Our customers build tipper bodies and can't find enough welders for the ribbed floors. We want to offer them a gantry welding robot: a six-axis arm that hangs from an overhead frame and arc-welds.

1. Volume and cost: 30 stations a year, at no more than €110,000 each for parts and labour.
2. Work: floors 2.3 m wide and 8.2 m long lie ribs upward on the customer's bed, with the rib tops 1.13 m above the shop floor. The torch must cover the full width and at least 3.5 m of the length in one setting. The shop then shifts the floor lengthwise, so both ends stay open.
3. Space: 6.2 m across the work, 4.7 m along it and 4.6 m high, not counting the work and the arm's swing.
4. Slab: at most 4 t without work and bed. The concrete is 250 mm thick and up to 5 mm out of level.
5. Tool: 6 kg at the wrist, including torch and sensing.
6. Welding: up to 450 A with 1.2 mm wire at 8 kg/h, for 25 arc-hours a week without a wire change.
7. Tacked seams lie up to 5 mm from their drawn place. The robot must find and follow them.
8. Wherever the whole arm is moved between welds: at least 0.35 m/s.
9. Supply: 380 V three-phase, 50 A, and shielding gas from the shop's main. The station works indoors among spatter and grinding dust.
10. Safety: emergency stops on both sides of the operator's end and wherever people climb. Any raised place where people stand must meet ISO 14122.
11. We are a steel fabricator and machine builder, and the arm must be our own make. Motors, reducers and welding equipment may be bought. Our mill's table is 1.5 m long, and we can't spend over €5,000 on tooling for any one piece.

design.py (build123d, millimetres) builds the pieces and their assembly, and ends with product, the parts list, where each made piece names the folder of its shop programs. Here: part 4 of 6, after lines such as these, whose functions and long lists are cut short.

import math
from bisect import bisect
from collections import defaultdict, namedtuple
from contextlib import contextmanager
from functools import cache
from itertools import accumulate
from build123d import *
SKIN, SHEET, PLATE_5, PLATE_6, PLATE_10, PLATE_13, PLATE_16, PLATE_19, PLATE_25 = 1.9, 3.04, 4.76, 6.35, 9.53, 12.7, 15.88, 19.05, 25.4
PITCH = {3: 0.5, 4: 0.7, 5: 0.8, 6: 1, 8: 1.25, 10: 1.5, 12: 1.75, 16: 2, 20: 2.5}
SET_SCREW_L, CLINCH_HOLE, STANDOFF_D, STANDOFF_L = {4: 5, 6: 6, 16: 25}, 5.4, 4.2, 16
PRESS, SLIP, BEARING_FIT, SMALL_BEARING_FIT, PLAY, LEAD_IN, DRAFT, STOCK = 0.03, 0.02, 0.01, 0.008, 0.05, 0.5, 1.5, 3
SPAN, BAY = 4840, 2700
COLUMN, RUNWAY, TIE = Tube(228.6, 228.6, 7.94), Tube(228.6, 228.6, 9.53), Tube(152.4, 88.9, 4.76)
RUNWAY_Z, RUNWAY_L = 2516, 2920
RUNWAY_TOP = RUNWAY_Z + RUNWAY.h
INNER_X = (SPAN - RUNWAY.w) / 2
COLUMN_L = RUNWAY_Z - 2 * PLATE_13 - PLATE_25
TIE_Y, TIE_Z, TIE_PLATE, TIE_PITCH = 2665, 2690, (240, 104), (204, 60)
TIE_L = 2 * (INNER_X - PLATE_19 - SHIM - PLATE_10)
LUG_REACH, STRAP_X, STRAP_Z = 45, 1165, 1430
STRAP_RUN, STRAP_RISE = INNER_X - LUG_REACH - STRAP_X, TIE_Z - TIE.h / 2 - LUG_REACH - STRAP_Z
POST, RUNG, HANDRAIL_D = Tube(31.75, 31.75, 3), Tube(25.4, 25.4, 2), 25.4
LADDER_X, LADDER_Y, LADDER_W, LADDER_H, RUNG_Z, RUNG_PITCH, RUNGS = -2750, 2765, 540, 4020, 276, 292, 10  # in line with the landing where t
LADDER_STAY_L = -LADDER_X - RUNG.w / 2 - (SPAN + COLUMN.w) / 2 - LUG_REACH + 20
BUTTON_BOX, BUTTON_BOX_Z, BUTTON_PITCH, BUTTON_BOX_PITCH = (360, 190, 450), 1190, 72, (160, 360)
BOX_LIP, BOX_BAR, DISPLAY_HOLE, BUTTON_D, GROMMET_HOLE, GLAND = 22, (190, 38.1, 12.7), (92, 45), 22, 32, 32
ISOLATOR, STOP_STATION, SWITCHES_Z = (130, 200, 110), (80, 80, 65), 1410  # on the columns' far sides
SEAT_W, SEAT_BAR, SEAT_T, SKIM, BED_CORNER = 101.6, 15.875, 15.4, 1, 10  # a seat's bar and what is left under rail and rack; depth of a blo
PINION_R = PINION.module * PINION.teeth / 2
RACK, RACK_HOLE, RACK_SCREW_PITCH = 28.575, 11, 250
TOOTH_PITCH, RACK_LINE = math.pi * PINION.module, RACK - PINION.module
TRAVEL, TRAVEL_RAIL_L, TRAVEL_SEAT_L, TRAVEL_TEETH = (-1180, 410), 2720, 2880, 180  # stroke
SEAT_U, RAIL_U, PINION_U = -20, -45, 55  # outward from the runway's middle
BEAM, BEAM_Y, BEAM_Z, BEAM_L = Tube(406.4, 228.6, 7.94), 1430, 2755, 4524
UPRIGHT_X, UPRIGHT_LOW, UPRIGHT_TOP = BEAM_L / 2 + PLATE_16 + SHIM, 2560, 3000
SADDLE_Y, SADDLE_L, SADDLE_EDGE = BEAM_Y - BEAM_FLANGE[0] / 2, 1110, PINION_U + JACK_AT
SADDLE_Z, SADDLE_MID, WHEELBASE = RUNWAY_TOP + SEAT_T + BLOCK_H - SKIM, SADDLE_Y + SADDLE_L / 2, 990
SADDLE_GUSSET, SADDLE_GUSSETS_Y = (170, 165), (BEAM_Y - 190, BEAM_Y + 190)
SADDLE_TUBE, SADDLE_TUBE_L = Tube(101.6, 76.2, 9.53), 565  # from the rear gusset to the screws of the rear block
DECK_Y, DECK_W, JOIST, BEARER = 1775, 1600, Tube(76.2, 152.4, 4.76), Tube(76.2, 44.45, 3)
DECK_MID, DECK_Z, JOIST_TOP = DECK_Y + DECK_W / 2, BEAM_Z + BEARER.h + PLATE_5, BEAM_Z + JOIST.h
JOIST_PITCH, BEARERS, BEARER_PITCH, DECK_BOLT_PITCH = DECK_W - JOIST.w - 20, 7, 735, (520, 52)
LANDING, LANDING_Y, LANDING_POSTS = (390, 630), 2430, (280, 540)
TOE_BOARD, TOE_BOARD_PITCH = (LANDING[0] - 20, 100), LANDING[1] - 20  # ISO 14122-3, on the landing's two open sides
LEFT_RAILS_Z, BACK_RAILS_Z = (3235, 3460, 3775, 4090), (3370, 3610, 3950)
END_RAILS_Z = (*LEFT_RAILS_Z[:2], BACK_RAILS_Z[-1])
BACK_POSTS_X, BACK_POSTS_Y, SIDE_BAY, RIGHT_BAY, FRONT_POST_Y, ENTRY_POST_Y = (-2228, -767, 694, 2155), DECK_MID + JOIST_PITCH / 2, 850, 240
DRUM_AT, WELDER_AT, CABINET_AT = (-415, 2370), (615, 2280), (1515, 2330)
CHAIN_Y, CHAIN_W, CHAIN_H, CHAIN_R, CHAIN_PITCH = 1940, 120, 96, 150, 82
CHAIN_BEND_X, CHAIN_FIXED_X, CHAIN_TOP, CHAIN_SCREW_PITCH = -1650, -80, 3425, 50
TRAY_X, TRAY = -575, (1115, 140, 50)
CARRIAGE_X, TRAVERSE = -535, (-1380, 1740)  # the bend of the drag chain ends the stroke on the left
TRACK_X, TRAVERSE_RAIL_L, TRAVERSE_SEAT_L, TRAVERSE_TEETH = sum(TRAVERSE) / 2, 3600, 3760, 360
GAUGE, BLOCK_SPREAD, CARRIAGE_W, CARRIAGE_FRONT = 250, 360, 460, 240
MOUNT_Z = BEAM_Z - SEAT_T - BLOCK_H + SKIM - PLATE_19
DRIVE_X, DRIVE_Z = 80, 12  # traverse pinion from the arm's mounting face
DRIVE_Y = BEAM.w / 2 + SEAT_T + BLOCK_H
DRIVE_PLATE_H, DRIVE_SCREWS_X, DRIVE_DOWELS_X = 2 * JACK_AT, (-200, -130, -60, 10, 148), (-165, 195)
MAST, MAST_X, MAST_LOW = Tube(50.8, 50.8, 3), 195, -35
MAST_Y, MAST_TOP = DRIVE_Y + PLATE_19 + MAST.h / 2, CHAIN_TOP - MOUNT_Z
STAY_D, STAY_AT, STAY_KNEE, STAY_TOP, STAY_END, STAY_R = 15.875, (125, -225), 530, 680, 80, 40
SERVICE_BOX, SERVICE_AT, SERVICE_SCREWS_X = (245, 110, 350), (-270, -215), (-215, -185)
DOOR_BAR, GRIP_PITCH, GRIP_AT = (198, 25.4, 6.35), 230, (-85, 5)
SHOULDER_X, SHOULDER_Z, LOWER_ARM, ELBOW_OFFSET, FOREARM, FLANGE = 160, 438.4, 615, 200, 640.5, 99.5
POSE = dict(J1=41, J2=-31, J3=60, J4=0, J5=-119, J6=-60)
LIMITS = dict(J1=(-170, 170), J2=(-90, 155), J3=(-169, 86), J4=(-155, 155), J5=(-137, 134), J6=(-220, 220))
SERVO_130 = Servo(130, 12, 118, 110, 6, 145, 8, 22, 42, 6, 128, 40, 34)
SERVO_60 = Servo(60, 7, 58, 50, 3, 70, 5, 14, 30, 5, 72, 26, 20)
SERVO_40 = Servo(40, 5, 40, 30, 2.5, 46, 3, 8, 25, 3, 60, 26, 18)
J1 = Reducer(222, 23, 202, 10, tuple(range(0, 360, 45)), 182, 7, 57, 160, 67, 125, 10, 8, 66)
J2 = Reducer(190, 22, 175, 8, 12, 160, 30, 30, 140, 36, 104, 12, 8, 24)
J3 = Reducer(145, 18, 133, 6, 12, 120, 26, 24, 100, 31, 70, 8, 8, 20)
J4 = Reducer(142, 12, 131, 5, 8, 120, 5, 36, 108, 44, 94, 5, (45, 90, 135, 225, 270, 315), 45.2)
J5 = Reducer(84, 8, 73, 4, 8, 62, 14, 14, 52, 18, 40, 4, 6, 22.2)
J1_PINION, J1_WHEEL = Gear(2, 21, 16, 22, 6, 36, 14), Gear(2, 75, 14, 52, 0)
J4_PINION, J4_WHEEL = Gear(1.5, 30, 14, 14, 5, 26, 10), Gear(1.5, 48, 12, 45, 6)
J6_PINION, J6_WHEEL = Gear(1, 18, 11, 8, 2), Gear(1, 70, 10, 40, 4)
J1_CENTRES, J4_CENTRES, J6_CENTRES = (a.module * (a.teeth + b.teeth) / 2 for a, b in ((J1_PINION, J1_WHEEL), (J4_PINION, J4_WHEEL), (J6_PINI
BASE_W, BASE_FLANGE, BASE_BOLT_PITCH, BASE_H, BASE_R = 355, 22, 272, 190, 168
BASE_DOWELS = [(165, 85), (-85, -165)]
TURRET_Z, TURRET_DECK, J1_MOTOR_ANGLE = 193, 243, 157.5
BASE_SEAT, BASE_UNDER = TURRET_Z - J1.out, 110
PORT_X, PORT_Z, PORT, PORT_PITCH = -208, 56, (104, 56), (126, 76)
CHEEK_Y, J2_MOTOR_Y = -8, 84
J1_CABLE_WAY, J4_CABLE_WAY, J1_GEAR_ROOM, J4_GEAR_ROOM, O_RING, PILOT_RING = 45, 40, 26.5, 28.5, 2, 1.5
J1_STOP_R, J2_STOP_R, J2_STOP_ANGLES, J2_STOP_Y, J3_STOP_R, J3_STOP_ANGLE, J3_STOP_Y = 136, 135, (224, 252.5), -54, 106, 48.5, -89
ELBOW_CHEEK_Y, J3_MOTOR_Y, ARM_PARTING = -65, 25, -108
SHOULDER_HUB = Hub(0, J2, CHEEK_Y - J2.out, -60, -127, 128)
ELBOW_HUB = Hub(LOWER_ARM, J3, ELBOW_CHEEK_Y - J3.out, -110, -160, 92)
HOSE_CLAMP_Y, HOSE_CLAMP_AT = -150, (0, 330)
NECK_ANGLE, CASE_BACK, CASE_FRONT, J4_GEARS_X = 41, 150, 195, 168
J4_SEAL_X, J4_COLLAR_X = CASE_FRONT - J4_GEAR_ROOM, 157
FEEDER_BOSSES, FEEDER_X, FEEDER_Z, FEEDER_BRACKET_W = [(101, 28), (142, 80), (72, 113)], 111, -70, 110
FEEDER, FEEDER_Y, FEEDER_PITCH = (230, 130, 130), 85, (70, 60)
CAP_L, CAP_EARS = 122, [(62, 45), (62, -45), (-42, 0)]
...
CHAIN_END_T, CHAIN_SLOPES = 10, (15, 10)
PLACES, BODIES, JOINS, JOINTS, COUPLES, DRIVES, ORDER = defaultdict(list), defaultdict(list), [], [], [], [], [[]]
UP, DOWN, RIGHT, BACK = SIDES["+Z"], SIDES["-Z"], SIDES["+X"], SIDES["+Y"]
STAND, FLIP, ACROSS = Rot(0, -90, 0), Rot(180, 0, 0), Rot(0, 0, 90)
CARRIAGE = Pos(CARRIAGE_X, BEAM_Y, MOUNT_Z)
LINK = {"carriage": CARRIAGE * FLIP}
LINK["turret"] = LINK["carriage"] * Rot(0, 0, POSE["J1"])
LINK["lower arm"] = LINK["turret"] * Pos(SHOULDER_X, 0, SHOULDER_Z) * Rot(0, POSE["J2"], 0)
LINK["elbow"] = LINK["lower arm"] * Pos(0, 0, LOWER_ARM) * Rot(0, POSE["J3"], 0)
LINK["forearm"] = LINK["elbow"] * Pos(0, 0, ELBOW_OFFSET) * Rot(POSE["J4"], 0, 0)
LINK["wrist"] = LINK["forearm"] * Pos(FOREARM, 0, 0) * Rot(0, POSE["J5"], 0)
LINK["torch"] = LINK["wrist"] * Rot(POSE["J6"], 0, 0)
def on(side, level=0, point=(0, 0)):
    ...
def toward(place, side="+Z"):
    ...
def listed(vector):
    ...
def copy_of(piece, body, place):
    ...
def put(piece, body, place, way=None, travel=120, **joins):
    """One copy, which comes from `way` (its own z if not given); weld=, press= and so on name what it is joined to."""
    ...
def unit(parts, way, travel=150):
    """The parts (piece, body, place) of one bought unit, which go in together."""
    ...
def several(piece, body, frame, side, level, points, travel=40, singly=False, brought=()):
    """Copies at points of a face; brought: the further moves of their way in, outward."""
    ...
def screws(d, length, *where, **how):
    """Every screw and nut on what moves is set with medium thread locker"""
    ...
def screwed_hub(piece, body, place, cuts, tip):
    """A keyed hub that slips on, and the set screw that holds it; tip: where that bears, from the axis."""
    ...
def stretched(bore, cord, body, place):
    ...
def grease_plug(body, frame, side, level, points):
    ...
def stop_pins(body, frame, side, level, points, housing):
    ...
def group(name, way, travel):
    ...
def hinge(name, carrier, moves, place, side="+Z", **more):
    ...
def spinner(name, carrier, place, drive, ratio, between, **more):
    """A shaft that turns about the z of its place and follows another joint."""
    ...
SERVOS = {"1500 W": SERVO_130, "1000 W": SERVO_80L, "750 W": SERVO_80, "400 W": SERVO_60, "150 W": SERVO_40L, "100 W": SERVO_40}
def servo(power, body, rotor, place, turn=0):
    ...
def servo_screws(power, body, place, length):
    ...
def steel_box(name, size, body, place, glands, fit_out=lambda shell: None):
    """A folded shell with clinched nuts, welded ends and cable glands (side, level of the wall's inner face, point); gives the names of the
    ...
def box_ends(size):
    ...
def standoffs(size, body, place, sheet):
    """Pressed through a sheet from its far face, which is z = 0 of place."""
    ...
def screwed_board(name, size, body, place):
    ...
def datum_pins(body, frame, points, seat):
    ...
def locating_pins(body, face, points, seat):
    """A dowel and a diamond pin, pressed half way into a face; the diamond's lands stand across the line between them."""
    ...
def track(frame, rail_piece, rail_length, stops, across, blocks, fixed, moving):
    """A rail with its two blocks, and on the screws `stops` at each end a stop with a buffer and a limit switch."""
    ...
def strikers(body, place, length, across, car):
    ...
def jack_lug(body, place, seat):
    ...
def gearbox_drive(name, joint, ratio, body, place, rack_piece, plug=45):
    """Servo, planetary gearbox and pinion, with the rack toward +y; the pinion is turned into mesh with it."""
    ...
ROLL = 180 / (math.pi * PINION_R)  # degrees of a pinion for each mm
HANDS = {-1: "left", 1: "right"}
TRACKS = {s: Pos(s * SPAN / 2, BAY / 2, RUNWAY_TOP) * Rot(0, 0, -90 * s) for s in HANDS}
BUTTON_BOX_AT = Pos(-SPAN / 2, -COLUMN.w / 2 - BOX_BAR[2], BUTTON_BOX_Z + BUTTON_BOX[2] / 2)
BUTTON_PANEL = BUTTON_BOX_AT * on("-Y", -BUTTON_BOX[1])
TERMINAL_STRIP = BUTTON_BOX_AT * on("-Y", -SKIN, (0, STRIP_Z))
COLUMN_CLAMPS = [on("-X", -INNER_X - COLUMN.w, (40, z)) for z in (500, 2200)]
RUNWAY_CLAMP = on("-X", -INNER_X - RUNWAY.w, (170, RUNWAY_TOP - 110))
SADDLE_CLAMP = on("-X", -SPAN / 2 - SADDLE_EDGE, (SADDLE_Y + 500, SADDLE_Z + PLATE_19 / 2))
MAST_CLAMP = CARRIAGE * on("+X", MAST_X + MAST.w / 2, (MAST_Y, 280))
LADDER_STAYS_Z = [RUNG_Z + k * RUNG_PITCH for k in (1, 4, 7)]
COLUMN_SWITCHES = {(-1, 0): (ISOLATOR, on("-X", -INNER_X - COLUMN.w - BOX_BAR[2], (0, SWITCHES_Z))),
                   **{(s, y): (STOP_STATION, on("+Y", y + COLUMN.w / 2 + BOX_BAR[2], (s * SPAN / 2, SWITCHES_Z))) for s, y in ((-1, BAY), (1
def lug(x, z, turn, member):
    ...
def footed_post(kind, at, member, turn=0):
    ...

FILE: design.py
def lay_out_frame():
    for s, y in [(s, y) for s in HANDS for y in (0, BAY)]:
        foot = Pos(s * SPAN / 2, y, 0)
        case, wall = COLUMN_SWITCHES.get((s, y), (None, None))
        with group(f"{'far' if y else 'near'} {HANDS[s]} column", UP, 200):
            base = put("Foot plate", "frame", foot)
            column = put("Column", "frame", foot * Pos(0, 0, PLATE_25 + COLUMN_L / 2) * STAND, UP, weld=base)
            for turn in range(0, 360, 90):
                side = foot * Rot(0, 0, turn)
                put("Foot gusset", "frame", side * on("-Y", PLATE_13 / 2, (COLUMN.w / 2, PLATE_25)), toward(side, "+X"), 150, weld=[base, column])
            put("Head plate", "frame", foot * Pos(0, 0, PLATE_25 + COLUMN_L), weld=column)
            if y:
                lug(s * INNER_X, STRAP_Z, 90 + 90 * s, column)
            for z in LADDER_STAYS_Z if y and s < 0 else ():
                lug(-INNER_X - COLUMN.w, z, 180, column)
            for p in grid(0, BUTTON_BOX_PITCH[1], 1, 2) if not y and s < 0 else ():
                put("Box bar", "frame", BUTTON_BOX_AT * on("-Y", BOX_BAR[2], p), weld=column)
            for place in COLUMN_CLAMPS if not y and s < 0 else ():
                put("Cable clamp", "frame", place, weld=column)
            for p in wall_bars(case) if case else ():
                put("Box bar", "frame", wall * Pos(*p, -BOX_BAR[2]), weld=column)
        several("Set screw M16x25", "frame", foot, "+Z", SET_SCREW_L[16], LEVELLING_SCREWS)
        several("Anchor", "frame", foot, "+Z", ANCHOR_H, ANCHORS, 170)
        several("Anchor washer", "frame", foot, "+Z", PLATE_25, ANCHORS)
        several("Nut M20", "frame", foot, "+Z", PLATE_25 + 4, ANCHORS)
        if case:
            unit([("Isolator", "frame", wall)] if case == ISOLATOR else [("Stop station", "frame", wall), ("Station button", "frame", wall * Pos(0, 0, case[2]))], toward(wall))
            screws(8, 12, "frame", wall, "+Z", 3, wall_screws(case))
    several("Earth stud", "frame", Pos(-SPAN / 2), "+Z", PLATE_25, FOOT_EARTH)
    for s, frame in TRACKS.items():
        with group(HANDS[s] + " runway", UP, 200):
            runway = put("Runway", "frame", frame * Pos(0, 0, -RUNWAY.h / 2))
            for y in (0, BAY):
                put("Head plate", "frame", on("-Z", RUNWAY_Z, (s * SPAN / 2, y)), weld=runway)
            for turn in (90, -90):
                put("Runway cap", "frame", frame * Rot(0, 0, turn) * on("-Y", -RUNWAY_L / 2, (0, -RUNWAY.h / 2)), weld=runway)
            put("Tie pad", "frame", on("-X" if s > 0 else "+X", s * INNER_X, (TIE_Y, TIE_Z)), weld=runway)
            seat = put("Travel seat", "frame", frame * Pos(0, SEAT_U), weld=runway)
            if s < 0:
                put("Cable clamp", "frame", RUNWAY_CLAMP, weld=runway)
            datum_pins("frame", frame * Pos(0, SEAT_U), TRAVEL_PINS, seat)
        bolts = shifted(HEAD_BOLTS, (s * SPAN / 2, 0), (s * SPAN / 2, BAY))
        screws(16, 45, "frame", Pos(), "+Z", RUNWAY_Z, bolts)
        several("Nut M16", "frame", Pos(), "-Z", RUNWAY_Z - 2 * PLATE_13, bolts)
    flanges = [on("+X" if s > 0 else "-X", s * TIE_L / 2, (TIE_Y, TIE_Z)) for s in HANDS]
    with group("cross tie", UP, 250):
        tie = put("Cross tie", "frame", Pos(0, TIE_Y, TIE_Z))
        for s, flange in zip(HANDS, flanges):
            put("Tie flange", "frame", flange, weld=tie)
            lug(s * STRAP_X, TIE_Z - TIE.h / 2, -90, tie)
    for s, flange in zip(HANDS, flanges):
        put("Tie shim", "frame", flange * Pos(0, 0, PLATE_10), UP)
        screws(12, 25, "frame", flange, "-Z", 0, TIE_BOLTS)
        slope = math.degrees(math.atan2(STRAP_RISE, -s * STRAP_RUN))
        strap = on("-Y", TIE_Y - PLATE_10 / 2, (s * (INNER_X - LUG_REACH), STRAP_Z)) * Rot(0, 0, slope)
        tail = [("Strap tail", "frame", strap)] if s > 0 else []
        unit([("Strap", "frame", strap), ("Strap ratchet", "frame", strap), *tail], -BACK)
        ends = [(0, 0), (math.hypot(STRAP_RUN, STRAP_RISE), 0)]
        screws(10, 30, "frame", strap, "+Z", 5, ends)
        several("Nut M10", "frame", strap, "-Z", -PLATE_10, ends)
    with group("ladder", BACK, 300):
        stile = lambda side: Pos(LADDER_X, LADDER_Y + side * LADDER_W / 2, LADDER_H / 2) * STAND
        first = put("Ladder stile", "frame", stile(-1))
        rungs = {z: put("Ladder rung", "frame", Pos(LADDER_X, LADDER_Y, z) * ACROSS, BACK, weld=first) for z in range(RUNG_Z, RUNG_Z + RUNGS * RUNG_PITCH, RUNG_PITCH)}
        put("Ladder stile", "frame", stile(1), BACK, weld=rungs.values())
        for z in LADDER_STAYS_Z:
            put("Ladder stay", "frame", on("+Y", TIE_Y + PLATE_10 / 2, (LADDER_X + (RUNG.w + LADDER_STAY_L) / 2, z)), RIGHT, weld=rungs[z])
    bolts = [(-INNER_X - COLUMN.w - LUG_REACH, z) for z in LADDER_STAYS_Z]
    screws(10, 35, "frame", Pos(), "-Y", TIE_Y - PLATE_10 / 2, bolts, brought=[-BACK * 300, -RIGHT * 600])  # from the left, past the ladder's near stile
    several("Nut M10", "frame", Pos(), "+Y", TIE_Y + PLATE_10 / 2 + PLATE_13, bolts)
    with group("button box", -BACK, 100):
        steel_box("Button box", BUTTON_BOX, "frame", BUTTON_BOX_AT, box_ends(BUTTON_BOX))
        put("Terminal strip", "frame", TERMINAL_STRIP, travel=220)
        screws(3, 12, "frame", TERMINAL_STRIP, "+Z", 6, STRIP_SCREWS)
        several("Nut M3", "frame", TERMINAL_STRIP, "-Z", -SKIN, STRIP_SCREWS)
    screws(8, 12, "frame", BUTTON_BOX_AT, "-Y", -SKIN, grid(*BUTTON_BOX_PITCH))
    with group("button panel", -BACK, 100):
        put("Button panel", "frame", BUTTON_PANEL)
        for piece, points in (("Stop button", BUTTONS[:1]), ("Selector", [*BUTTONS[1:], KEY_AT]), ("Key switch", [MODE_KEY_AT]), ("Lamp", [LAMP_AT]), ("Display", [DISPLAY_AT])):
            several(piece, "frame", BUTTON_PANEL, "+Z", SKIN, points, 60)
        several("Control nut", "frame", BUTTON_PANEL, "-Z", 0, [*BUTTONS, KEY_AT, MODE_KEY_AT, LAMP_AT], 60)
        screws(3, 12, "frame", BUTTON_PANEL, "+Z", SKIN + 6, shifted(DISPLAY_SCREWS, DISPLAY_AT))
        several("Nut M3", "frame", BUTTON_PANEL, "-Z", 0, shifted(DISPLAY_SCREWS, DISPLAY_AT), 60)


def lay_out_bridge():
    motors = []
    for s, frame in TRACKS.items():
        along = -s * (SADDLE_MID - BAY / 2)
        saddle = frame * Pos(along, 0, SADDLE_Z - RUNWAY_TOP)
        drive = saddle * on("-Z", PLATE_19, (0, PINION_U))
        put("Travel rack", "frame", frame * Pos(0, RACK_U, SEAT_T))
        screws(8, 40, "frame", frame, "+Z", SEAT_T + RACK, rack_screws(TRAVEL_TEETH, RACK_U))
        track(frame * Pos(0, SEAT_U), "Travel rail", TRAVEL_RAIL_L, TRAVEL_STOPS, RAIL_U - SEAT_U, [along + x for x, _ in SADDLE_BLOCKS], "frame", "bridge")
        with group(HANDS[s] + " end carriage", UP, 300):
            base = put("Saddle", "bridge", saddle)
            upright = put("Upright", "bridge", on("+X", s * (UPRIGHT_X + PLATE_16 / 2) - PLATE_16 / 2, (BEAM_Y, BEAM_Z)), RIGHT * -s, weld=base)
            for y in SADDLE_GUSSETS_Y:
                corner = Pos(s * (UPRIGHT_X + PLATE_16), y, SADDLE_Z + PLATE_19) * Rot(0, 0, 90 - 90 * s)
                rib = put("Saddle gusset", "bridge", corner * on("-Y", PLATE_13 / 2), UP, 200, weld=[base, upright])
            tube = Pos(corner.position) * Pos(s * SADDLE_TUBE.w / 2, (PLATE_13 + SADDLE_TUBE_L) / 2, SADDLE_TUBE.h / 2) * ACROSS
            put("Saddle tube", "bridge", tube, UP, 200, weld=[base, upright, rib])
            strikers("bridge", saddle, SADDLE_L, SEAT_U, base)
            jack_lug("bridge", drive, base)
            if s < 0:
                put("Cable clamp", "bridge", SADDLE_CLAMP, weld=base)
                place = Pos(-UPRIGHT_X - LANDING[0] / 2, LANDING_Y, JOIST_TOP)
                landing = put("Landing", "bridge", place, weld=upright)
                for _, y in grid(0, TOE_BOARD_PITCH, 1, 2):
                    put("Toe board", "bridge", place * on("-Y", y + PLATE_5 / 2, (0, PLATE_10 + TOE_BOARD[1] / 2)), UP, weld=landing)
                middle = -UPRIGHT_X - LANDING[0] / 2
                for _, y in grid(0, LANDING_POSTS[1], 1, 2):
                    pair = [footed_post("Landing post", (middle + x, LANDING_Y + y), landing, 90) for x, _ in grid(LANDING_POSTS[0], 0, 2, 1)]
                    for z in LEFT_RAILS_Z:
                        put("Landing handrail", "bridge", Pos(middle, LANDING_Y + y, z), BACK, 60, weld=pair)
        screws(8, 25, "bridge", saddle, "+Z", PLATE_19, shifted(BLOCK_SCREWS, *SADDLE_BLOCKS))
        motors += gearbox_drive(HANDS[s], "travel", -s * ROLL, "bridge", drive, "Travel rack")
    JOINTS.insert(0, {"name": "travel", "type": "slide", "on": "frame", "moves": "bridge", "at": [0, BEAM_Y, SADDLE_Z], "axis": [0, 1, 0], "range": TRAVEL})
    DRIVES.append({"joint": "travel", "by": motors[:2], "rated": 3800, "peak": 9000, "speed": 400, "brake": True})

    seats = [on("-Z", BEAM_Z, (TRACK_X, BEAM_Y + y)) for y in (-GAUGE / 2, GAUGE / 2)]
    rack_seat = on("+Y", BEAM_Y + BEAM.w / 2, (TRACK_X, MOUNT_Z + DRIVE_Z + PINION_R + RACK_LINE + RACK_SEAT_BACK))
    flanges = [on("+X" if s > 0 else "-X", s * BEAM_L / 2, (BEAM_Y, BEAM_Z + BEAM.h / 2)) for s in HANDS]
    with group("beam", UP, 500):
        beam = put("Beam", "bridge", Pos(0, BEAM_Y, BEAM_Z + BEAM.h / 2))
        for flange in flanges:
            put("Beam flange", "bridge", flange, weld=beam)
        front_bar, _ = [put("Traverse seat", "bridge", seat, weld=beam) for seat in seats]
        rack_bar = put("Rack seat", "bridge", rack_seat, weld=beam)
        front_post = footed_post("Beam post", (BACK_POSTS_X[0], FRONT_POST_Y), beam)
        datum_pins("bridge", seats[0], TRAVERSE_PINS, front_bar)  # the back rail has none: it is set parallel from the front one, with a gauge on a block
        datum_pins("bridge", rack_seat, RACK_PINS, rack_bar)
        put("Traverse rack", "bridge", rack_seat * Pos(0, RACK_SEAT_BACK, SEAT_T))
        screws(8, 40, "bridge", rack_seat, "+Z", SEAT_T + RACK, rack_screws(TRAVERSE_TEETH, RACK_SEAT_BACK))
        for seat, stops in zip(seats, (TRAVERSE_STOPS, ())):
            track(seat, "Traverse rail", TRAVERSE_RAIL_L, stops, 0, [CARRIAGE_X - TRACK_X + s * BLOCK_SPREAD / 2 for s in HANDS], "bridge", "carriage")
    for flange in flanges:
        put("Beam shim", "bridge", flange * Pos(0, 0, PLATE_16), UP, 300)
        screws(12, 30, "bridge", flange, "-Z", 0, BEAM_BOLTS)
    JOINTS.append({"name": "traverse", "type": "slide", "on": "bridge", "moves": "carriage", "at": listed(CARRIAGE.position), "axis": [1, 0, 0], "range": [end - CARRIAGE_X for end in TRAVERSE]})
    return front_post


SERVICE_BOX_AT = CARRIAGE * Pos(SERVICE_AT[0], -CARRIAGE_FRONT, SERVICE_AT[1] + SERVICE_BOX[2] / 2)
SERVICE_DOOR = SERVICE_BOX_AT * on("-Y", -SERVICE_BOX[1])
INTERFACE_SEAT, BATTERY_SEAT = (SERVICE_BOX_AT * on("-Y", 0, at) for at in (INTERFACE_AT, BATTERY_AT))


def fit_out_service_box(shell):
    standoffs(INTERFACE_BOARD, "carriage", INTERFACE_SEAT, shell)
    standoffs(BATTERY_BOARD, "carriage", BATTERY_SEAT, shell)
    put("Box stiffener", "carriage", SERVICE_BOX_AT * on("-Y", -SKIN, (STIFFENER_X, 0)), UP, SERVICE_BOX[2], weld=shell)


def lay_out_carriage():
    drive = CARRIAGE * on("-Y", DRIVE_Y + PLATE_19, (DRIVE_X, DRIVE_Z))
    with group("carriage plate", DOWN, 120):
        base = put("Carriage plate", "carriage", CARRIAGE)
        strikers("carriage", CARRIAGE, CARRIAGE_W, -GAUGE / 2, base)
    screws(8, 16, "carriage", CARRIAGE, "-Z", CARRIAGE_SINK, shifted(BLOCK_SCREWS, *CARRIAGE_BLOCKS))
    locating_pins("carriage", LINK["carriage"], BASE_DOWELS, base)
    locating_pins("carriage", CARRIAGE * on("+Y", DRIVE_Y, (0, PLATE_19 / 2)), [(x, 0) for x in DRIVE_DOWELS_X], base)
    with group("mast", BACK, 200):
        drive_plate = put("Drive plate", "carriage", CARRIAGE * on("+Y", DRIVE_Y, (0, DRIVE_Z)))
        mast = put("Mast", "carriage", CARRIAGE * Pos(MAST_X, MAST_Y, (MAST_TOP + MAST_LOW) / 2) * STAND, BACK, weld=drive_plate)
        put("Cable clamp", "carriage", MAST_CLAMP, weld=mast)
        bracket = put("Chain bracket", "carriage", CARRIAGE * Pos(0, 0, MAST_TOP), weld=mast)
        put("Mast gusset", "carriage", CARRIAGE * on("-Y", MAST_Y + PLATE_6 / 2, (MAST_X - MAST.w / 2, MAST_TOP)) * Rot(0, 0, 180), -RIGHT, 220, weld=[mast, bracket])
        jack_lug("carriage", drive, drive_plate)
        motor = gearbox_drive("traverse", "traverse", ROLL, "carriage", drive, "Traverse rack", -45)
    screws(8, 35, "carriage", CARRIAGE, "+Y", DRIVE_Y + PLATE_19, [(x, PLATE_19 / 2) for x in DRIVE_SCREWS_X])
    DRIVES.append({"joint": "traverse", "by": motor, "rated": 1900, "peak": 4500, "speed": 400, "brake": True})
    put("Mast stay", "carriage", CARRIAGE * Pos(*STAY_AT), -BACK, 600)
    screws(8, 25, "carriage", CARRIAGE, "-Z", CARRIAGE_SINK, [STAY_AT])
    screws(8, 20, "carriage", CARRIAGE, "+Y", MAST_Y + PLATE_6 / 2, [(STAY_AT[0], STAY_TOP)])
    with group("service box", -BACK, 100):
        ends = steel_box("Service box", SERVICE_BOX, "carriage", SERVICE_BOX_AT, [("+Y", -SKIN, p) for p in SERVICE_GLANDS], fit_out_service_box)
        for end, turn in zip(ends, (0, 180)):
            put("Door bar", "carriage", SERVICE_DOOR * Rot(0, 0, turn) * Pos(0, DOOR_BAR_Z, -DOOR_BAR[2]), weld=end)
        grip = SERVICE_BOX_AT * on("-X", -SERVICE_BOX[0] / 2, GRIP_AT)
        put("Box grip", "carriage", grip)
        screws(5, 12, "carriage", grip, "-Z", -SKIN, GRIP_SCREWS, brought=[RIGHT * 60, -BACK * 100])
    screws(8, 20, "carriage", SERVICE_BOX_AT, "-Y", -SKIN - PLATE_6, SERVICE_SCREWS)
    screwed_board("Interface board", INTERFACE_BOARD, "carriage", INTERFACE_SEAT)
    screwed_board("Battery board", BATTERY_BOARD, "carriage", BATTERY_SEAT)
    with group("service door", -BACK, 100):
        put("Service door", "carriage", SERVICE_DOOR)
        put("Gas valve", "carriage", SERVICE_DOOR * Pos(*VALVE_AT, SKIN))
        screws(5, 12, "carriage", SERVICE_DOOR, "-Z", 0, shifted(VALVE_SCREWS, VALVE_AT))
    screws(4, 8, "carriage", SERVICE_DOOR, "+Z", SKIN, door_screws(SERVICE_BOX) + DOOR_BAR_SCREWS)
    screws(4, 8, "frame", BUTTON_PANEL, "+Z", SKIN, door_screws(BUTTON_BOX))


def lay_out_platform(front_post):
    def handrails(piece, a, b, heights):
        for z in heights:
            place = Pos((a[0] + b[0]) / 2, (a[1] + b[1]) / 2, z) * Rot(0, 0, 90 * (a[0] == b[0]))
            put(piece, "bridge", place, toward(place, "+Y"), 60, weld=[posts[a], posts[b]])

    front, *entry = [(BACK_POSTS_X[0], y) for y in (FRONT_POST_Y, FRONT_POST_Y + SIDE_BAY, ENTRY_POST_Y)]
    back, right_post = [(x, BACK_POSTS_Y) for x in BACK_POSTS_X], (BACK_POSTS_X[-1], BACK_POSTS_Y - SIDE_BAY)
    inner_post = (right_post[0] - RIGHT_BAY, right_post[1])  # beside the cabinet
    flanges = [Pos(0, DECK_MID) * Rot(0, 0, turn) * on("+X", BEAM_L / 2, (0, BEAM_Z + JOIST.h / 2)) for turn in (180, 0)]
    with group("platform", BACK, DECK_W + 200):
        first = put("Joist", "bridge", Pos(0, DECK_MID - JOIST_PITCH / 2, BEAM_Z + JOIST.h / 2))
        bearers = [put("Bearer", "bridge", Pos(x, DECK_MID, BEAM_Z + BEARER.h / 2) * ACROSS, BACK, weld=first) for x, _ in grid(BEARER_PITCH, 0, BEARERS, 1)]
        second = put("Joist", "bridge", Pos(0, BACK_POSTS_Y, BEAM_Z + JOIST.h / 2), BACK, weld=bearers)
        for flange in flanges:
            put("Deck flange", "bridge", flange, weld=[first, second])
        decks = [put(HANDS[s].title() + " deck", "bridge", Pos(s * BEAM_L / 4, DECK_MID, DECK_Z - PLATE_5), weld=[first, second, *bearers[BEARERS // 2::s]]) for s in HANDS]
        for x in (TRAY_X, TRAY_X - TRAY[0]):
            put("Chain tray", "bridge", on("+X", x, (CHAIN_Y, DECK_Z)), UP, weld=decks[0])
        for turn in range(45, 360, 90):
            put("Drum lug", "bridge", Pos(*DRUM_AT) * Rot(0, 0, turn) * on("-Y", PLATE_6 / 2, (DRUM_R + 9, DECK_Z)), UP, weld=decks[0])
        posts = {front: front_post, right_post: footed_post("Right post", right_post, decks[1]), inner_post: footed_post("Right post", inner_post, decks[1], 90)}
        posts |= {p: footed_post("Entry post", p, decks[0]) for p in entry} | {p: footed_post("Post", p, second, 90) for p in back}
        for piece, a, b in zip(("Back handrail", "Back handrail", "Back handrail", "Side handrail"), back, [*back[1:], right_post]):
            handrails(piece, a, b, BACK_RAILS_Z)
        handrails("End handrail", entry[1], back[0], END_RAILS_Z)
        handrails("Right handrail", inner_post, right_post, END_RAILS_Z)
        put("Entry gate", "bridge", on("+X", BACK_POSTS_X[0] + POST.w / 2, ((entry[0][1] + entry[1][1]) / 2, 0)), travel=60, weld=posts[entry[1]])
    for flange in flanges:
        put("Deck shim", "bridge", flange * Pos(0, 0, PLATE_16), UP, 200)
        screws(12, 30, "bridge", flange, "-Z", 0, DECK_BOLTS, brought=[toward(flange) * -160, UP * 1000])
    handrails("Side handrail", front, entry[0], LEFT_RAILS_Z)  # welded in place, and the paint made good
    chain = [copy_of("Drag chain", "bridge", Pos(0, CHAIN_Y, 0)), copy_of("Drag chain end", "carriage", Pos(CARRIAGE_X, CHAIN_Y, CHAIN_TOP - CHAIN_END_T))]
    ORDER[-1].append({"put": chain, "in_place": "threaded"})  # unrolled into its tray; in use it rolls with the carriage
    screws(8, 25, "bridge", Pos(CHAIN_FIXED_X, CHAIN_Y), "+Z", DECK_Z + SKIN + CHAIN_END_T, CHAIN_SCREWS)
    several("Nut M8", "bridge", Pos(CHAIN_FIXED_X, CHAIN_Y), "-Z", DECK_Z - PLATE_5, CHAIN_SCREWS)
    screws(8, 16, "carriage", Pos(CARRIAGE_X, CHAIN_Y), "+Z", CHAIN_TOP + PLATE_6, CHAIN_SCREWS)
    put("Welder", "bridge", Pos(*WELDER_AT, DECK_Z))
    put("Cabinet", "bridge", Pos(*CABINET_AT, DECK_Z))
    screws(8, 20, "bridge", Pos(), "+Z", DECK_Z + 5, EQUIPMENT_BOLTS)
    several("Nut M8", "bridge", Pos(), "-Z", DECK_Z - PLATE_5, EQUIPMENT_BOLTS)
    several("Earth stud", "bridge", Pos(*right_post), "+Z", DECK_Z + PLATE_13, POST_EARTH, 200)
    drum = put("Wire drum", "bridge", Pos(*DRUM_AT, DECK_Z), rests=decks[0])
    put("Drum hood", "bridge", Pos(*DRUM_AT, DECK_Z + DRUM_H), rests=drum)
    put("Wire booster", "bridge", Pos(*DRUM_AT, DECK_Z + DRUM_H + DRUM_HOOD), travel=20)


def arm_joint(name, carrier, moves, place, side, motor, rated, peak, speed, **more):
    hinge(name, carrier, moves, place, side, range=[limit - POSE[name] for limit in LIMITS[name]])
    DRIVES.append({"joint": name, "by": motor, "rated": rated, "peak": peak, "speed": speed, "brake": True, **more})


def reducer(name, size, case_body, case, hub_body, hub, length, *more):
    """A reducer with its case screwed down; gives the names of its case, output and further parts. The output's face is bedded in flange sealant"""
    with group(name + " reducer", toward(case), 150):
        names = unit([(name + " reducer case", case_body, case), (name + " reducer output", hub_body, hub), *more], toward(case))
        stretched(size.body - 1.5 * O_RING, O_RING, case_body, case * Pos(0, 0, -2.5))
    screws(size.screw, length, case_body, case, "+Z", size.plate, case_screws(size))
    return names


def cable_sleeve(piece, seat, body, place, housing, sealed=False):
    with group(piece, toward(place), 140):
        sleeve = put(piece, body, place, press=housing)
        if sealed:
            d, width, edge = SLEEVE_SEAL_GROOVE
            stretched(d, PILOT_RING, body, place * Pos(0, 0, edge - width / 2))
    put(f"Retaining ring {seat}", body, place * Pos(0, 0, SLEEVE_RING_Z), -toward(place), 10, snap=sleeve)


def inline_motor(name, power, body, place, length, ratio, output):
    size = SERVOS[power]
    with group(name + " motor", -toward(place), 130):
        motor = servo(power, body, name + " rotor", place)
        stretched(size.pilot, PILOT_RING, body, place * Pos(0, 0, 0.4 * PILOT_RING))
        sun = screwed_hub(name + " input gear", name + " rotor", place, sun_cuts(size), (size.shaft - SLIP) / 2)
    servo_screws(power, body, place, length)
    spinner(name + " rotor", body, place, name, ratio, [sun, output], unit=True)
    return motor


CONNECTOR_PLATE = LINK["carriage"] * on("-X", PORT_X, (0, PORT_Z))
TOOL = LINK["torch"] * on("+X", FLANGE) * Rot(0, 0, -90)
NECK_ROOT = TOOL * Pos(0, 0, TORCH_Z + SENSOR_L)
SEAM_CAMERA = TOOL * Pos(CAMERA_POST_X - (CAMERA_POST + CAMERA[0]) / 2, 0, TORCH_Z + CAMERA_Z)
WIRE_FEEDER = LINK["elbow"] * Pos(FEEDER_X, FEEDER_Y, FEEDER_Z)
HOSE_CLAMP = LINK["lower arm"] * on("-Y", HOSE_CLAMP_Y, HOSE_CLAMP_AT)

def lay_out_main_joints():
    base, turret, lower, elbow = (LINK[name] for name in ("carriage", "turret", "lower arm", "elbow"))
    put("Shaft seal", "carriage", base * on("-Z", BASE_SEAT), toward(base), press=put("Base", "carriage", base))
    put("Harness clamp", "carriage", base * on("-Z", BASE_UNDER + STOCK, BASE_CLIP) * ACROSS, travel=20)
    wheel = turret * Pos(0, 0, J1_GEARS_Z) * Rot(0, 0, J1_MOTOR_ANGLE + 180 / J1_WHEEL.teeth)
    with group("turret", toward(base), 120):
        housing = put("Turret", "turret", turret)
        cable_sleeve("J1 cable sleeve", J1_CABLE_WAY, "turret", turret * on("-Z", J1_SLEEVE_Z), housing, sealed=True)
        stop_pins("turret", turret, "-Z", TURRET_Z, [J1_STOP_AT], housing)
        stop_pins("turret", turret, "-Y", J2_STOP_Y, J2_STOPS, housing)
        several("Harness clamp", "turret", turret, "+Z", TURRET_DECK, TURRET_CLIPS, 20)
        grease_plug("turret", turret, "+Z", TURRET_DECK, J1_GREASE_PLUGS)
        _, output, centre = reducer("J1", J1, "turret", turret * on("-Z", TURRET_Z), "carriage", base * on("-Z", TURRET_Z), 40, ("J1 centre gear", "J1 centre gear", wheel))
    screws(J1.hub_screw, 30, "carriage", base, "-Z", BASE_UNDER, hub_screws(J1))
    with group("connector plate", toward(CONNECTOR_PLATE), 60):
        put("Connector plate", "carriage", CONNECTOR_PLATE)
        several("Earth stud", "carriage", CONNECTOR_PLATE, "+Z", SHEET, CENTRE)
        several("Nut M5", "carriage", CONNECTOR_PLATE, "-Z", 0, CENTRE)
        for piece, at in (("Base connector", POWER_AT), ("Signal connector", SIGNALS_AT)):
            put(piece, "carriage", CONNECTOR_PLATE * Pos(*at, SHEET))
            screws(3, 6, "carriage", CONNECTOR_PLATE, "+Z", SHEET + 3, shifted(CONNECTOR_SCREWS, at))
    screws(5, 12, "carriage", CONNECTOR_PLATE, "+Z", SHEET, grid(*PORT_PITCH))
    place = turret * Pos(*J1_MOTOR_AT, TURRET_DECK) * Rot(0, 0, J1_MOTOR_ANGLE - 90) * FLIP
    with group("J1 motor", toward(base), 60):
        motor = servo("1500 W", "turret", "J1 rotor", place, 90)
        stretched(SERVO_130.pilot, PILOT_RING, "turret", place * Pos(0, 0, 0.4 * PILOT_RING))
        pinion = screwed_hub("J1 input gear", "J1 rotor", place * ACROSS * Pos(0, 0, TURRET_DECK - J1_GEARS_Z - J1_PINION.width), gear_cuts(J1_PINION), (J1_PINION.bore - SLIP) / 2)
    servo_screws("1500 W", "turret", place, 25)
    arm_joint("J1", "carriage", "turret", turret * Pos(0, 0, TURRET_Z), "+Z", motor, 440, 1200, 240)
    spinner("J1 centre gear", "turret", wheel, "J1", 32.54, [centre, output], unit=True)
    spinner("J1 rotor", "turret", place, "J1 centre gear", J1_WHEEL.teeth / J1_PINION.teeth, [pinion, centre])

    _, output = reducer("J2", J2, "turret", turret * on("-Y", CHEEK_Y, SHOULDER), "lower arm", lower * on("-Y", CHEEK_Y), 35)
    several("Earth stud", "turret", turret, "+Y", J2_MOTOR_Y, TURRET_EARTH)
    motor = inline_motor("J2", "1500 W", "turret", turret * on("-Y", J2_MOTOR_Y, SHOULDER) * Rot(0, 0, 180), 25, -120, output)
    grease_plug("turret", turret, "+Y", J2_MOTOR_Y, J2_GREASE_PLUGS)
    with group("lower arm", toward(lower, "-Y"), 120):
        housing = put("Lower arm", "lower arm", lower)
        for place in [lower * on(cut.side, cut.level, p) for cut in FIXTURE_HOLES for p in cut.points]:
            put("Hole plug", "lower arm", place, travel=15, press=housing)
        several("Earth stud", "lower arm", lower, "-Y", SHOULDER_HUB.under, LOWER_ARM_EARTH)
        put("Harness clamp", "lower arm", HOSE_CLAMP, travel=20)
    screws(J2.hub_screw, 35, "lower arm", lower, "-Y", SHOULDER_HUB.under, hub_screws(J2))
    arm_joint("J2", "turret", "lower arm", lower * Pos(0, CHEEK_Y), "+Y", motor, 480, 1400, 240)

    with group("elbow", toward(lower, "+Y"), 60):
        housing = put("Elbow", "elbow", elbow)
        cable_sleeve("J4 cable sleeve", J4_CABLE_WAY, "elbow", elbow * on("+X", J4_SLEEVE_X, J4_AT), housing)
        put("Shaft seal", "elbow", elbow * on("-X", J4_SEAL_X, J4_AT), toward(elbow, "+X"), press=housing)
        stop_pins("elbow", elbow, "-Y", J3_STOP_Y, J3_STOPS, housing)
        for plug in J4_GREASE_PLUGS:
            grease_plug("elbow", elbow, *plug)
        _, output = reducer("J3", J3, "elbow", elbow * on("-Y", ELBOW_CHEEK_Y), "lower arm", lower * on("-Y", ELBOW_CHEEK_Y, (0, LOWER_ARM)), 30)
    screws(J3.hub_screw, 25, "lower arm", lower, "-Y", ELBOW_HUB.under, hub_screws(J3, (0, LOWER_ARM)))
    motor = inline_motor("J3", "750 W", "elbow", elbow * on("-Y", J3_MOTOR_Y) * ACROSS, 20, 105, output)
    grease_plug("elbow", elbow, "+Y", J3_MOTOR_Y, J3_GREASE_PLUGS)
    several("Earth stud", "elbow", elbow, "+Y", J3_MOTOR_Y, ELBOW_EARTH)
    arm_joint("J3", "lower arm", "elbow", elbow * Pos(0, ELBOW_CHEEK_Y), "+Y", motor, 210, 600, 260)
    for piece, hub in zip(("Shoulder cover", "Elbow cover"), HUBS):
        seat = lower * on("-Y", hub.cover, (0, hub.z))
        put("Grommet", "lower arm", seat, travel=20, snap=put(piece, "lower arm", seat))
        screws(4, 8, "lower arm", seat, "+Z", SKIN, hub_cover_screws(hub))


def lay_out_forearm():
    elbow, forearm = LINK["elbow"], LINK["forearm"]
    hub = elbow * on("-X", ROOT_X, J4_AT)
    shaft = hub * Rot(0, 0, 180 / J4_WHEEL.teeth)
    with group("forearm", toward(elbow, "+X"), 60):
        put("Forearm", "forearm", forearm)
        several("Earth stud", "forearm", forearm, "+Y", BELT_FLOOR, FOREARM_EARTH)
        side, level, (at,) = FOREARM_CLIP
        put("Cable clip", "forearm", forearm * on(side, level, at) * Rot(0, 0, -90), travel=15)
        output, _, wave = reducer("J4", J4, "forearm", forearm * on("-X", ROOT_X), "elbow", hub, 20, ("J4 wave generator", "J4 input", shaft))
        wheel = put("J4 wheel", "J4 input", shaft * Pos(0, 0, J4_WHEEL_END - J4_WHEEL.width))
        put("Retaining ring 45", "J4 input", shaft * Pos(0, 0, J4_WHEEL_END), travel=10, snap=wave)
    screws(J4.hub_screw, 40, "elbow", elbow, "-X", CASE_BACK + 9, hub_screws(J4, J4_AT))
    place = elbow * on("+X", CASE_BACK, J4_MOTOR_AT) * Rot(0, 0, 180)
    with group("J4 motor", -toward(place), 50):
        motor = servo("400 W", "elbow", "J4 rotor", place)
        stretched(SERVO_60.pilot, PILOT_RING, "elbow", place * Pos(0, 0, 0.4 * PILOT_RING))
        pinion = screwed_hub("J4 pinion", "J4 rotor", place * Pos(0, 0, J4_GEARS_X - CASE_BACK), gear_cuts(J4_PINION), (J4_PINION.bore - SLIP) / 2)
    servo_screws("400 W", "elbow", place, 16)
    arm_joint("J4", "elbow", "forearm", forearm * Pos(ROOT_X), "+X", motor, 35, 100, 400)
    spinner("J4 input", "elbow", shaft, "J4", -50, [wave, output], unit=True)
    spinner("J4 rotor", "elbow", place, "J4 input", J4_WHEEL.teeth / J4_PINION.teeth, [pinion, wheel])
    cap = elbow * on("-X", CASE_BACK, J4_AT)
    put("Motor cap", "elbow", cap)
    screws(4, 12, "elbow", cap, "+Z", CAP_FLANGE, CAP_EARS)
    put("Feeder bracket", "elbow", elbow * on("+X", FEEDER_X), toward(elbow, "+Y"), 150)
    screws(6, 16, "elbow", elbow, "+Y", J3_MOTOR_Y + PLATE_5, FEEDER_BOSSES)
    put("Wire feeder", "elbow", WIRE_FEEDER, toward(elbow, "-Z"), 30)
    screws(6, 16, "elbow", WIRE_FEEDER, "+Z", PLATE_5, grid(*FEEDER_PITCH))


def belt_drive(name, power, x, y, pulley_piece, driven, d=PULLEY_D, teeth=PULLEY_TEETH):
    forearm = LINK["forearm"]
    place = forearm * on("+Y", BELT_FLOOR, (x, 0)) * Rot(0, 0, 180 * (x == J6_MOTOR_X))
    with group(name + " motor", toward(place), 140):
        put("Motor plate", "forearm", place)
        motor = servo(power, "forearm", name + " rotor", place)
        servo_screws(power, "forearm", place, 8)
        driving = screwed_hub(pulley_piece, name + " rotor", place * Pos(0, 0, y - BELT_FLOOR), pulley_cuts(SERVO_40.shaft, d), (SERVO_40.shaft - SLIP) / 2)
    loop = copy_of(name + " belt", "forearm", forearm * on("+Y", y + 1, (x, 0)))
    ORDER[-1].append({"put": [loop], "in_place": "wound"})  # an endless belt, laid over both pulleys while the motor plate is slid in
    screws(4, 10, "forearm", place, "+Z", SHEET, grid(0, MOTOR_PLATE_PITCH, 1, 2))
    spinner(name + " rotor", "forearm", place, name + " input", PULLEY_TEETH / teeth, [driving, driven], belt=loop)
    return motor


def bearing(name, inner_body, outer_body, place, way, shaft, housing):
    inner, outer = unit([(name + " inner ring", inner_body, place), (name + " outer ring", outer_body, place)], way, 40)
    JOINS.extend([[inner, shaft, "press"], [outer, housing, "press"]])


def lay_out_wrist():
    forearm, wrist, spindle = LINK["forearm"], LINK["wrist"], LINK["torch"] * on("+X")
    axis, rear = forearm * on("+Y", 0, WRIST_AT), toward(wrist, "-X")
    _, output = reducer("J5", J5, "forearm", forearm * on("-Y", BEAM_INNER, WRIST_AT), "wrist", wrist * on("-Y", BEAM_INNER), 16)
    housing = put("Wrist", "wrist", wrist, toward(wrist, "-Y"), 30)
    screws(J5.hub_screw, 12, "wrist", wrist, "-Y", EAR_INNER + 4.5, hub_screws(J5))

    cap, mesh = wrist * on("+X"), wrist * on("+X", 0, (J6_CENTRES, 0)) * Rot(0, 0, 180 + 180 / J6_PINION.teeth - POSE["J6"] * J6_WHEEL.teeth / J6_PINION.teeth)
    with group("spindle", -rear, 60):
        hollow = put("Spindle", "torch", spindle)
        with group("bearing cap", rear, 70):
            lid = put("Bearing cap", "wrist", cap)
            bearing("Bearing 71808", "torch", "wrist", cap * Pos(0, 0, FRONT_BEARING_X), -rear, hollow, lid)
            put("Shaft seal", "wrist", cap * Pos(0, 0, SEAL_X), press=lid)
        put("Shim ring", "torch", spindle * Pos(0, 0, J6_WHEEL_X + J6_WHEEL.width), rear)
        put("Spindle key", "torch", spindle * on("+X", KEY_SEAT_FLOOR))
        wheel = put("J6 wheel", "torch", spindle * Pos(0, 0, J6_WHEEL_X), rear, press=hollow)
        put("Shim ring", "torch", spindle * Pos(0, 0, J6_WHEEL_X - SPACER_T), rear)
    screws(4, 16, "wrist", cap, "+Z", BEARING_CAP_FRONT, circle(BEARING_CAP_PCD, 6))
    bearing("Bearing 71808", "torch", "wrist", cap * Pos(0, 0, RING_BACK), rear, hollow, housing)
    put("Shim ring", "torch", spindle * Pos(0, 0, RING_BACK - SPACER_T), rear, 20)
    put("Lock nut", "torch", spindle * Pos(0, 0, LOCK_NUT_X), rear, 20)
    put("Cable bush", "torch", spindle * Pos(0, 0, SPINDLE_END), rear, 55, glue=hollow)
    grease_plug("wrist", wrist, *J6_GREASE_PLUG)
    with group("hypoid gearbox", rear, 60):
        _, socket, shaft = unit([("Hypoid gearbox", "wrist", wrist), ("Hypoid input", "J6 input", axis), ("Hypoid output", "J6 pinion", mesh)], rear)
        pinion = put("J6 pinion", "J6 pinion", mesh * Pos(0, 0, J6_PINION_X))
        put("E clip", "J6 pinion", mesh * Pos(0, 0, J6_PINION_X + J6_PINION.width), toward(mesh, "-X"), 15, snap=shaft)
    screws(4, 30, "wrist", wrist, "+X", RING_FRONT - 6, HYPOID_SCREWS)
    with group("wrist input", toward(axis), 100):  # pressed together on the bench, on a tube anvil; then the wave generator is eased into its flexspline
        wave = put("J5 wave generator", "J5 input", axis)
        with group("J6 shaft", toward(axis), 100):
            drive_shaft = put("J6 shaft", "J6 input", axis * Pos(0, 0, J6_SHAFT_Y))
            bearing("Bearing 688", "J6 input", "J5 input", axis * Pos(0, 0, J6_BEARING_Y), toward(axis), drive_shaft, wave)
    driven = screwed_hub("J5 pulley", "J5 input", axis * Pos(0, 0, J5_BELT_Y), pulley_cuts(J5_INPUT_D), (J5_INPUT_D - SLIP) / 2)
    arm_joint("J5", "forearm", "wrist", wrist * Pos(0, BEAM_INNER), "+Y", belt_drive("J5", "150 W", J5_MOTOR_X, J5_BELT_Y, "J5 motor pulley", driven, J5_DRIVER_D, J5_DRIVER_TEETH), 22, 43, 400)
    spinner("J5 input", "forearm", axis * Pos(0, 0, BEAM_INNER), "J5", -80, [wave, output], unit=True)
    driven = screwed_hub("J6 pulley", "J6 input", axis * Pos(0, 0, J6_BELT_Y), pulley_cuts(J6_SHAFT_D - 2), J6_SHAFT_D / 2 - 1)
    arm_joint("J6", "wrist", "torch", wrist * Pos(FRONT_BEARING_X), "+X", belt_drive("J6", "100 W", J6_MOTOR_X, J6_BELT_Y, "J6 motor pulley", driven), 11, 30, 700, **{"with": "J5"})
    spinner("J6 pinion", "wrist", mesh * Pos(0, 0, RING_BACK), "J6", -J6_WHEEL.teeth / J6_PINION.teeth, [pinion, wheel])
    spinner("J6 input", "wrist", axis * Pos(0, 0, J6_SHAFT_Y), "J6 pinion", 12, [socket, shaft], unit=True)  # it also turns once with J5, which the controller makes up for
    cover = forearm * on("+Y", COVER_Y)
    with group("belt cover", toward(cover), 60):
        put("Cover seal", "forearm", cover * Pos(0, 0, COVER_STEP), -toward(cover), 20, glue=put("Belt cover", "forearm", cover))
    screws(4, 25, "forearm", cover, "+Z", COVER_H, COVER_SCREWS)

    with group("torch adapter", toward(TOOL), 60):
        adapter = put("Torch adapter", "torch", TOOL)
        for seat in (on("-Z", 0, *FLANGE_DOWEL), on("+Z", ADAPTER_H, *TORCH_DOWEL)):
            put("Tool dowel", "torch", TOOL * seat * Pos(0, 0, -DOWEL_SEAT) * ACROSS, travel=15, press=adapter)
    screws(4, 30, "torch", TOOL, "+Z", ADAPTER_FOOT, ADAPTER_SCREWS)
    post = TOOL * Pos(CAMERA_POST_X, 0, TORCH_Z)
    with group("seam camera", toward(TOOL), 60):
        put("Camera arm", "torch", TOOL * Pos(0, 0, ADAPTER_H))
        put("Camera post", "torch", post)
        screws(5, 20, "torch", post, "-Z", -PLATE_10, POST_SCREWS)
        put("Seam camera", "torch", SEAM_CAMERA, toward(TOOL, "-X"))
        screws(5, 40, "torch", post, "+X", CAMERA_POST / 2, shifted(CAMERA_SCREWS, (0, CAMERA_Z)))
        several("Cable clip", "torch", TOOL, "-Z", ADAPTER_H, CAMERA_CLIP, 15)
    screws(4, 12, "torch", TOOL, "+Z", TORCH_Z - CAMERA_ARM_SINK, CAMERA_ARM_SCREWS)
    unit([("Shock sensor", "torch", TOOL * Pos(0, 0, TORCH_Z)), ("Torch neck", "torch", NECK_ROOT), *[(piece, "torch", NECK_ROOT * NECK_TIP) for piece in ("Contact tip", "Gas nozzle")]], toward(TOOL), 90)
    screws(4, 25, "torch", TOOL, "+Z", TORCH_Z + 6, TORCH_SCREWS)


def lay_out():
    lay_out_frame()
    front_post = lay_out_bridge()
    lay_out_carriage()
    lay_out_platform(front_post)
    with group("arm", DOWN, 60):
        lay_out_main_joints()
        lay_out_forearm()
        lay_out_wrist()
    for x, y in BASE_BOLTS:
        screws(16, 40, "carriage", LINK["carriage"], "+Z", BASE_FLANGE, [(x, y)], brought=[Vector(3 * x, 0, -300)])
    put("Workpiece", "frame", Pos(), -BACK, 9000, rests=put("Work bed", "frame", Pos(), -BACK, 5000))


def copies(name, piece):
    return [place * piece for place in PLACES[name]]


# ---------------------------------------------------------------- the list of pieces
STEEL, SHEET_STEEL, ALUMINIUM, IRON, CAST_ALUMINIUM = "mild steel S235", "steel DC01", "aluminium 6061-T6", "ductile iron", "aluminium A356"
RACK_STEEL, CASE_STEEL, ALLOY_STEEL, ACETAL = "steel C45", "case-hardening steel 16MnCr5", "alloy steel 42CrMo4", "acetal (POM)"
BLUE, DARK, YELLOW, WHITE, PALE = "#27567f paint", "#2b3644 paint", "#c49a34 paint", "#dedbd8 paint", "#b9bcb0 paint"


def made(material, finish, *names):
    return {name: {"folder": name.lower().replace(" ", "_"), "material": material, "finish": finish} for name in names}


def tapped(cuts):
    """The tapped holes of a bought part."""
    mouths = [(cut, on(cut.side, cut.level, p).position) for cut in cuts if cut.kind == "tap" for p in cut.points]
    return [{"male": False, "d": cut.d, "pitch": PITCH[cut.d], "from": listed(at), "to": listed(at - SIDES[cut.side] * cut.depth)} for cut, at in mouths]


def thread(d, pitch, z0, z1, male=True):
    return [{"male": male, "d": d, "pitch": pitch, "from": [0, 0, z0], "to": [0, 0, z1]}]


def bought(name, finish, grams, threads=(), **more):
    return {"bought": name, "finish": finish, "grams": grams, **({"threads": threads} if threads else {}), **more}
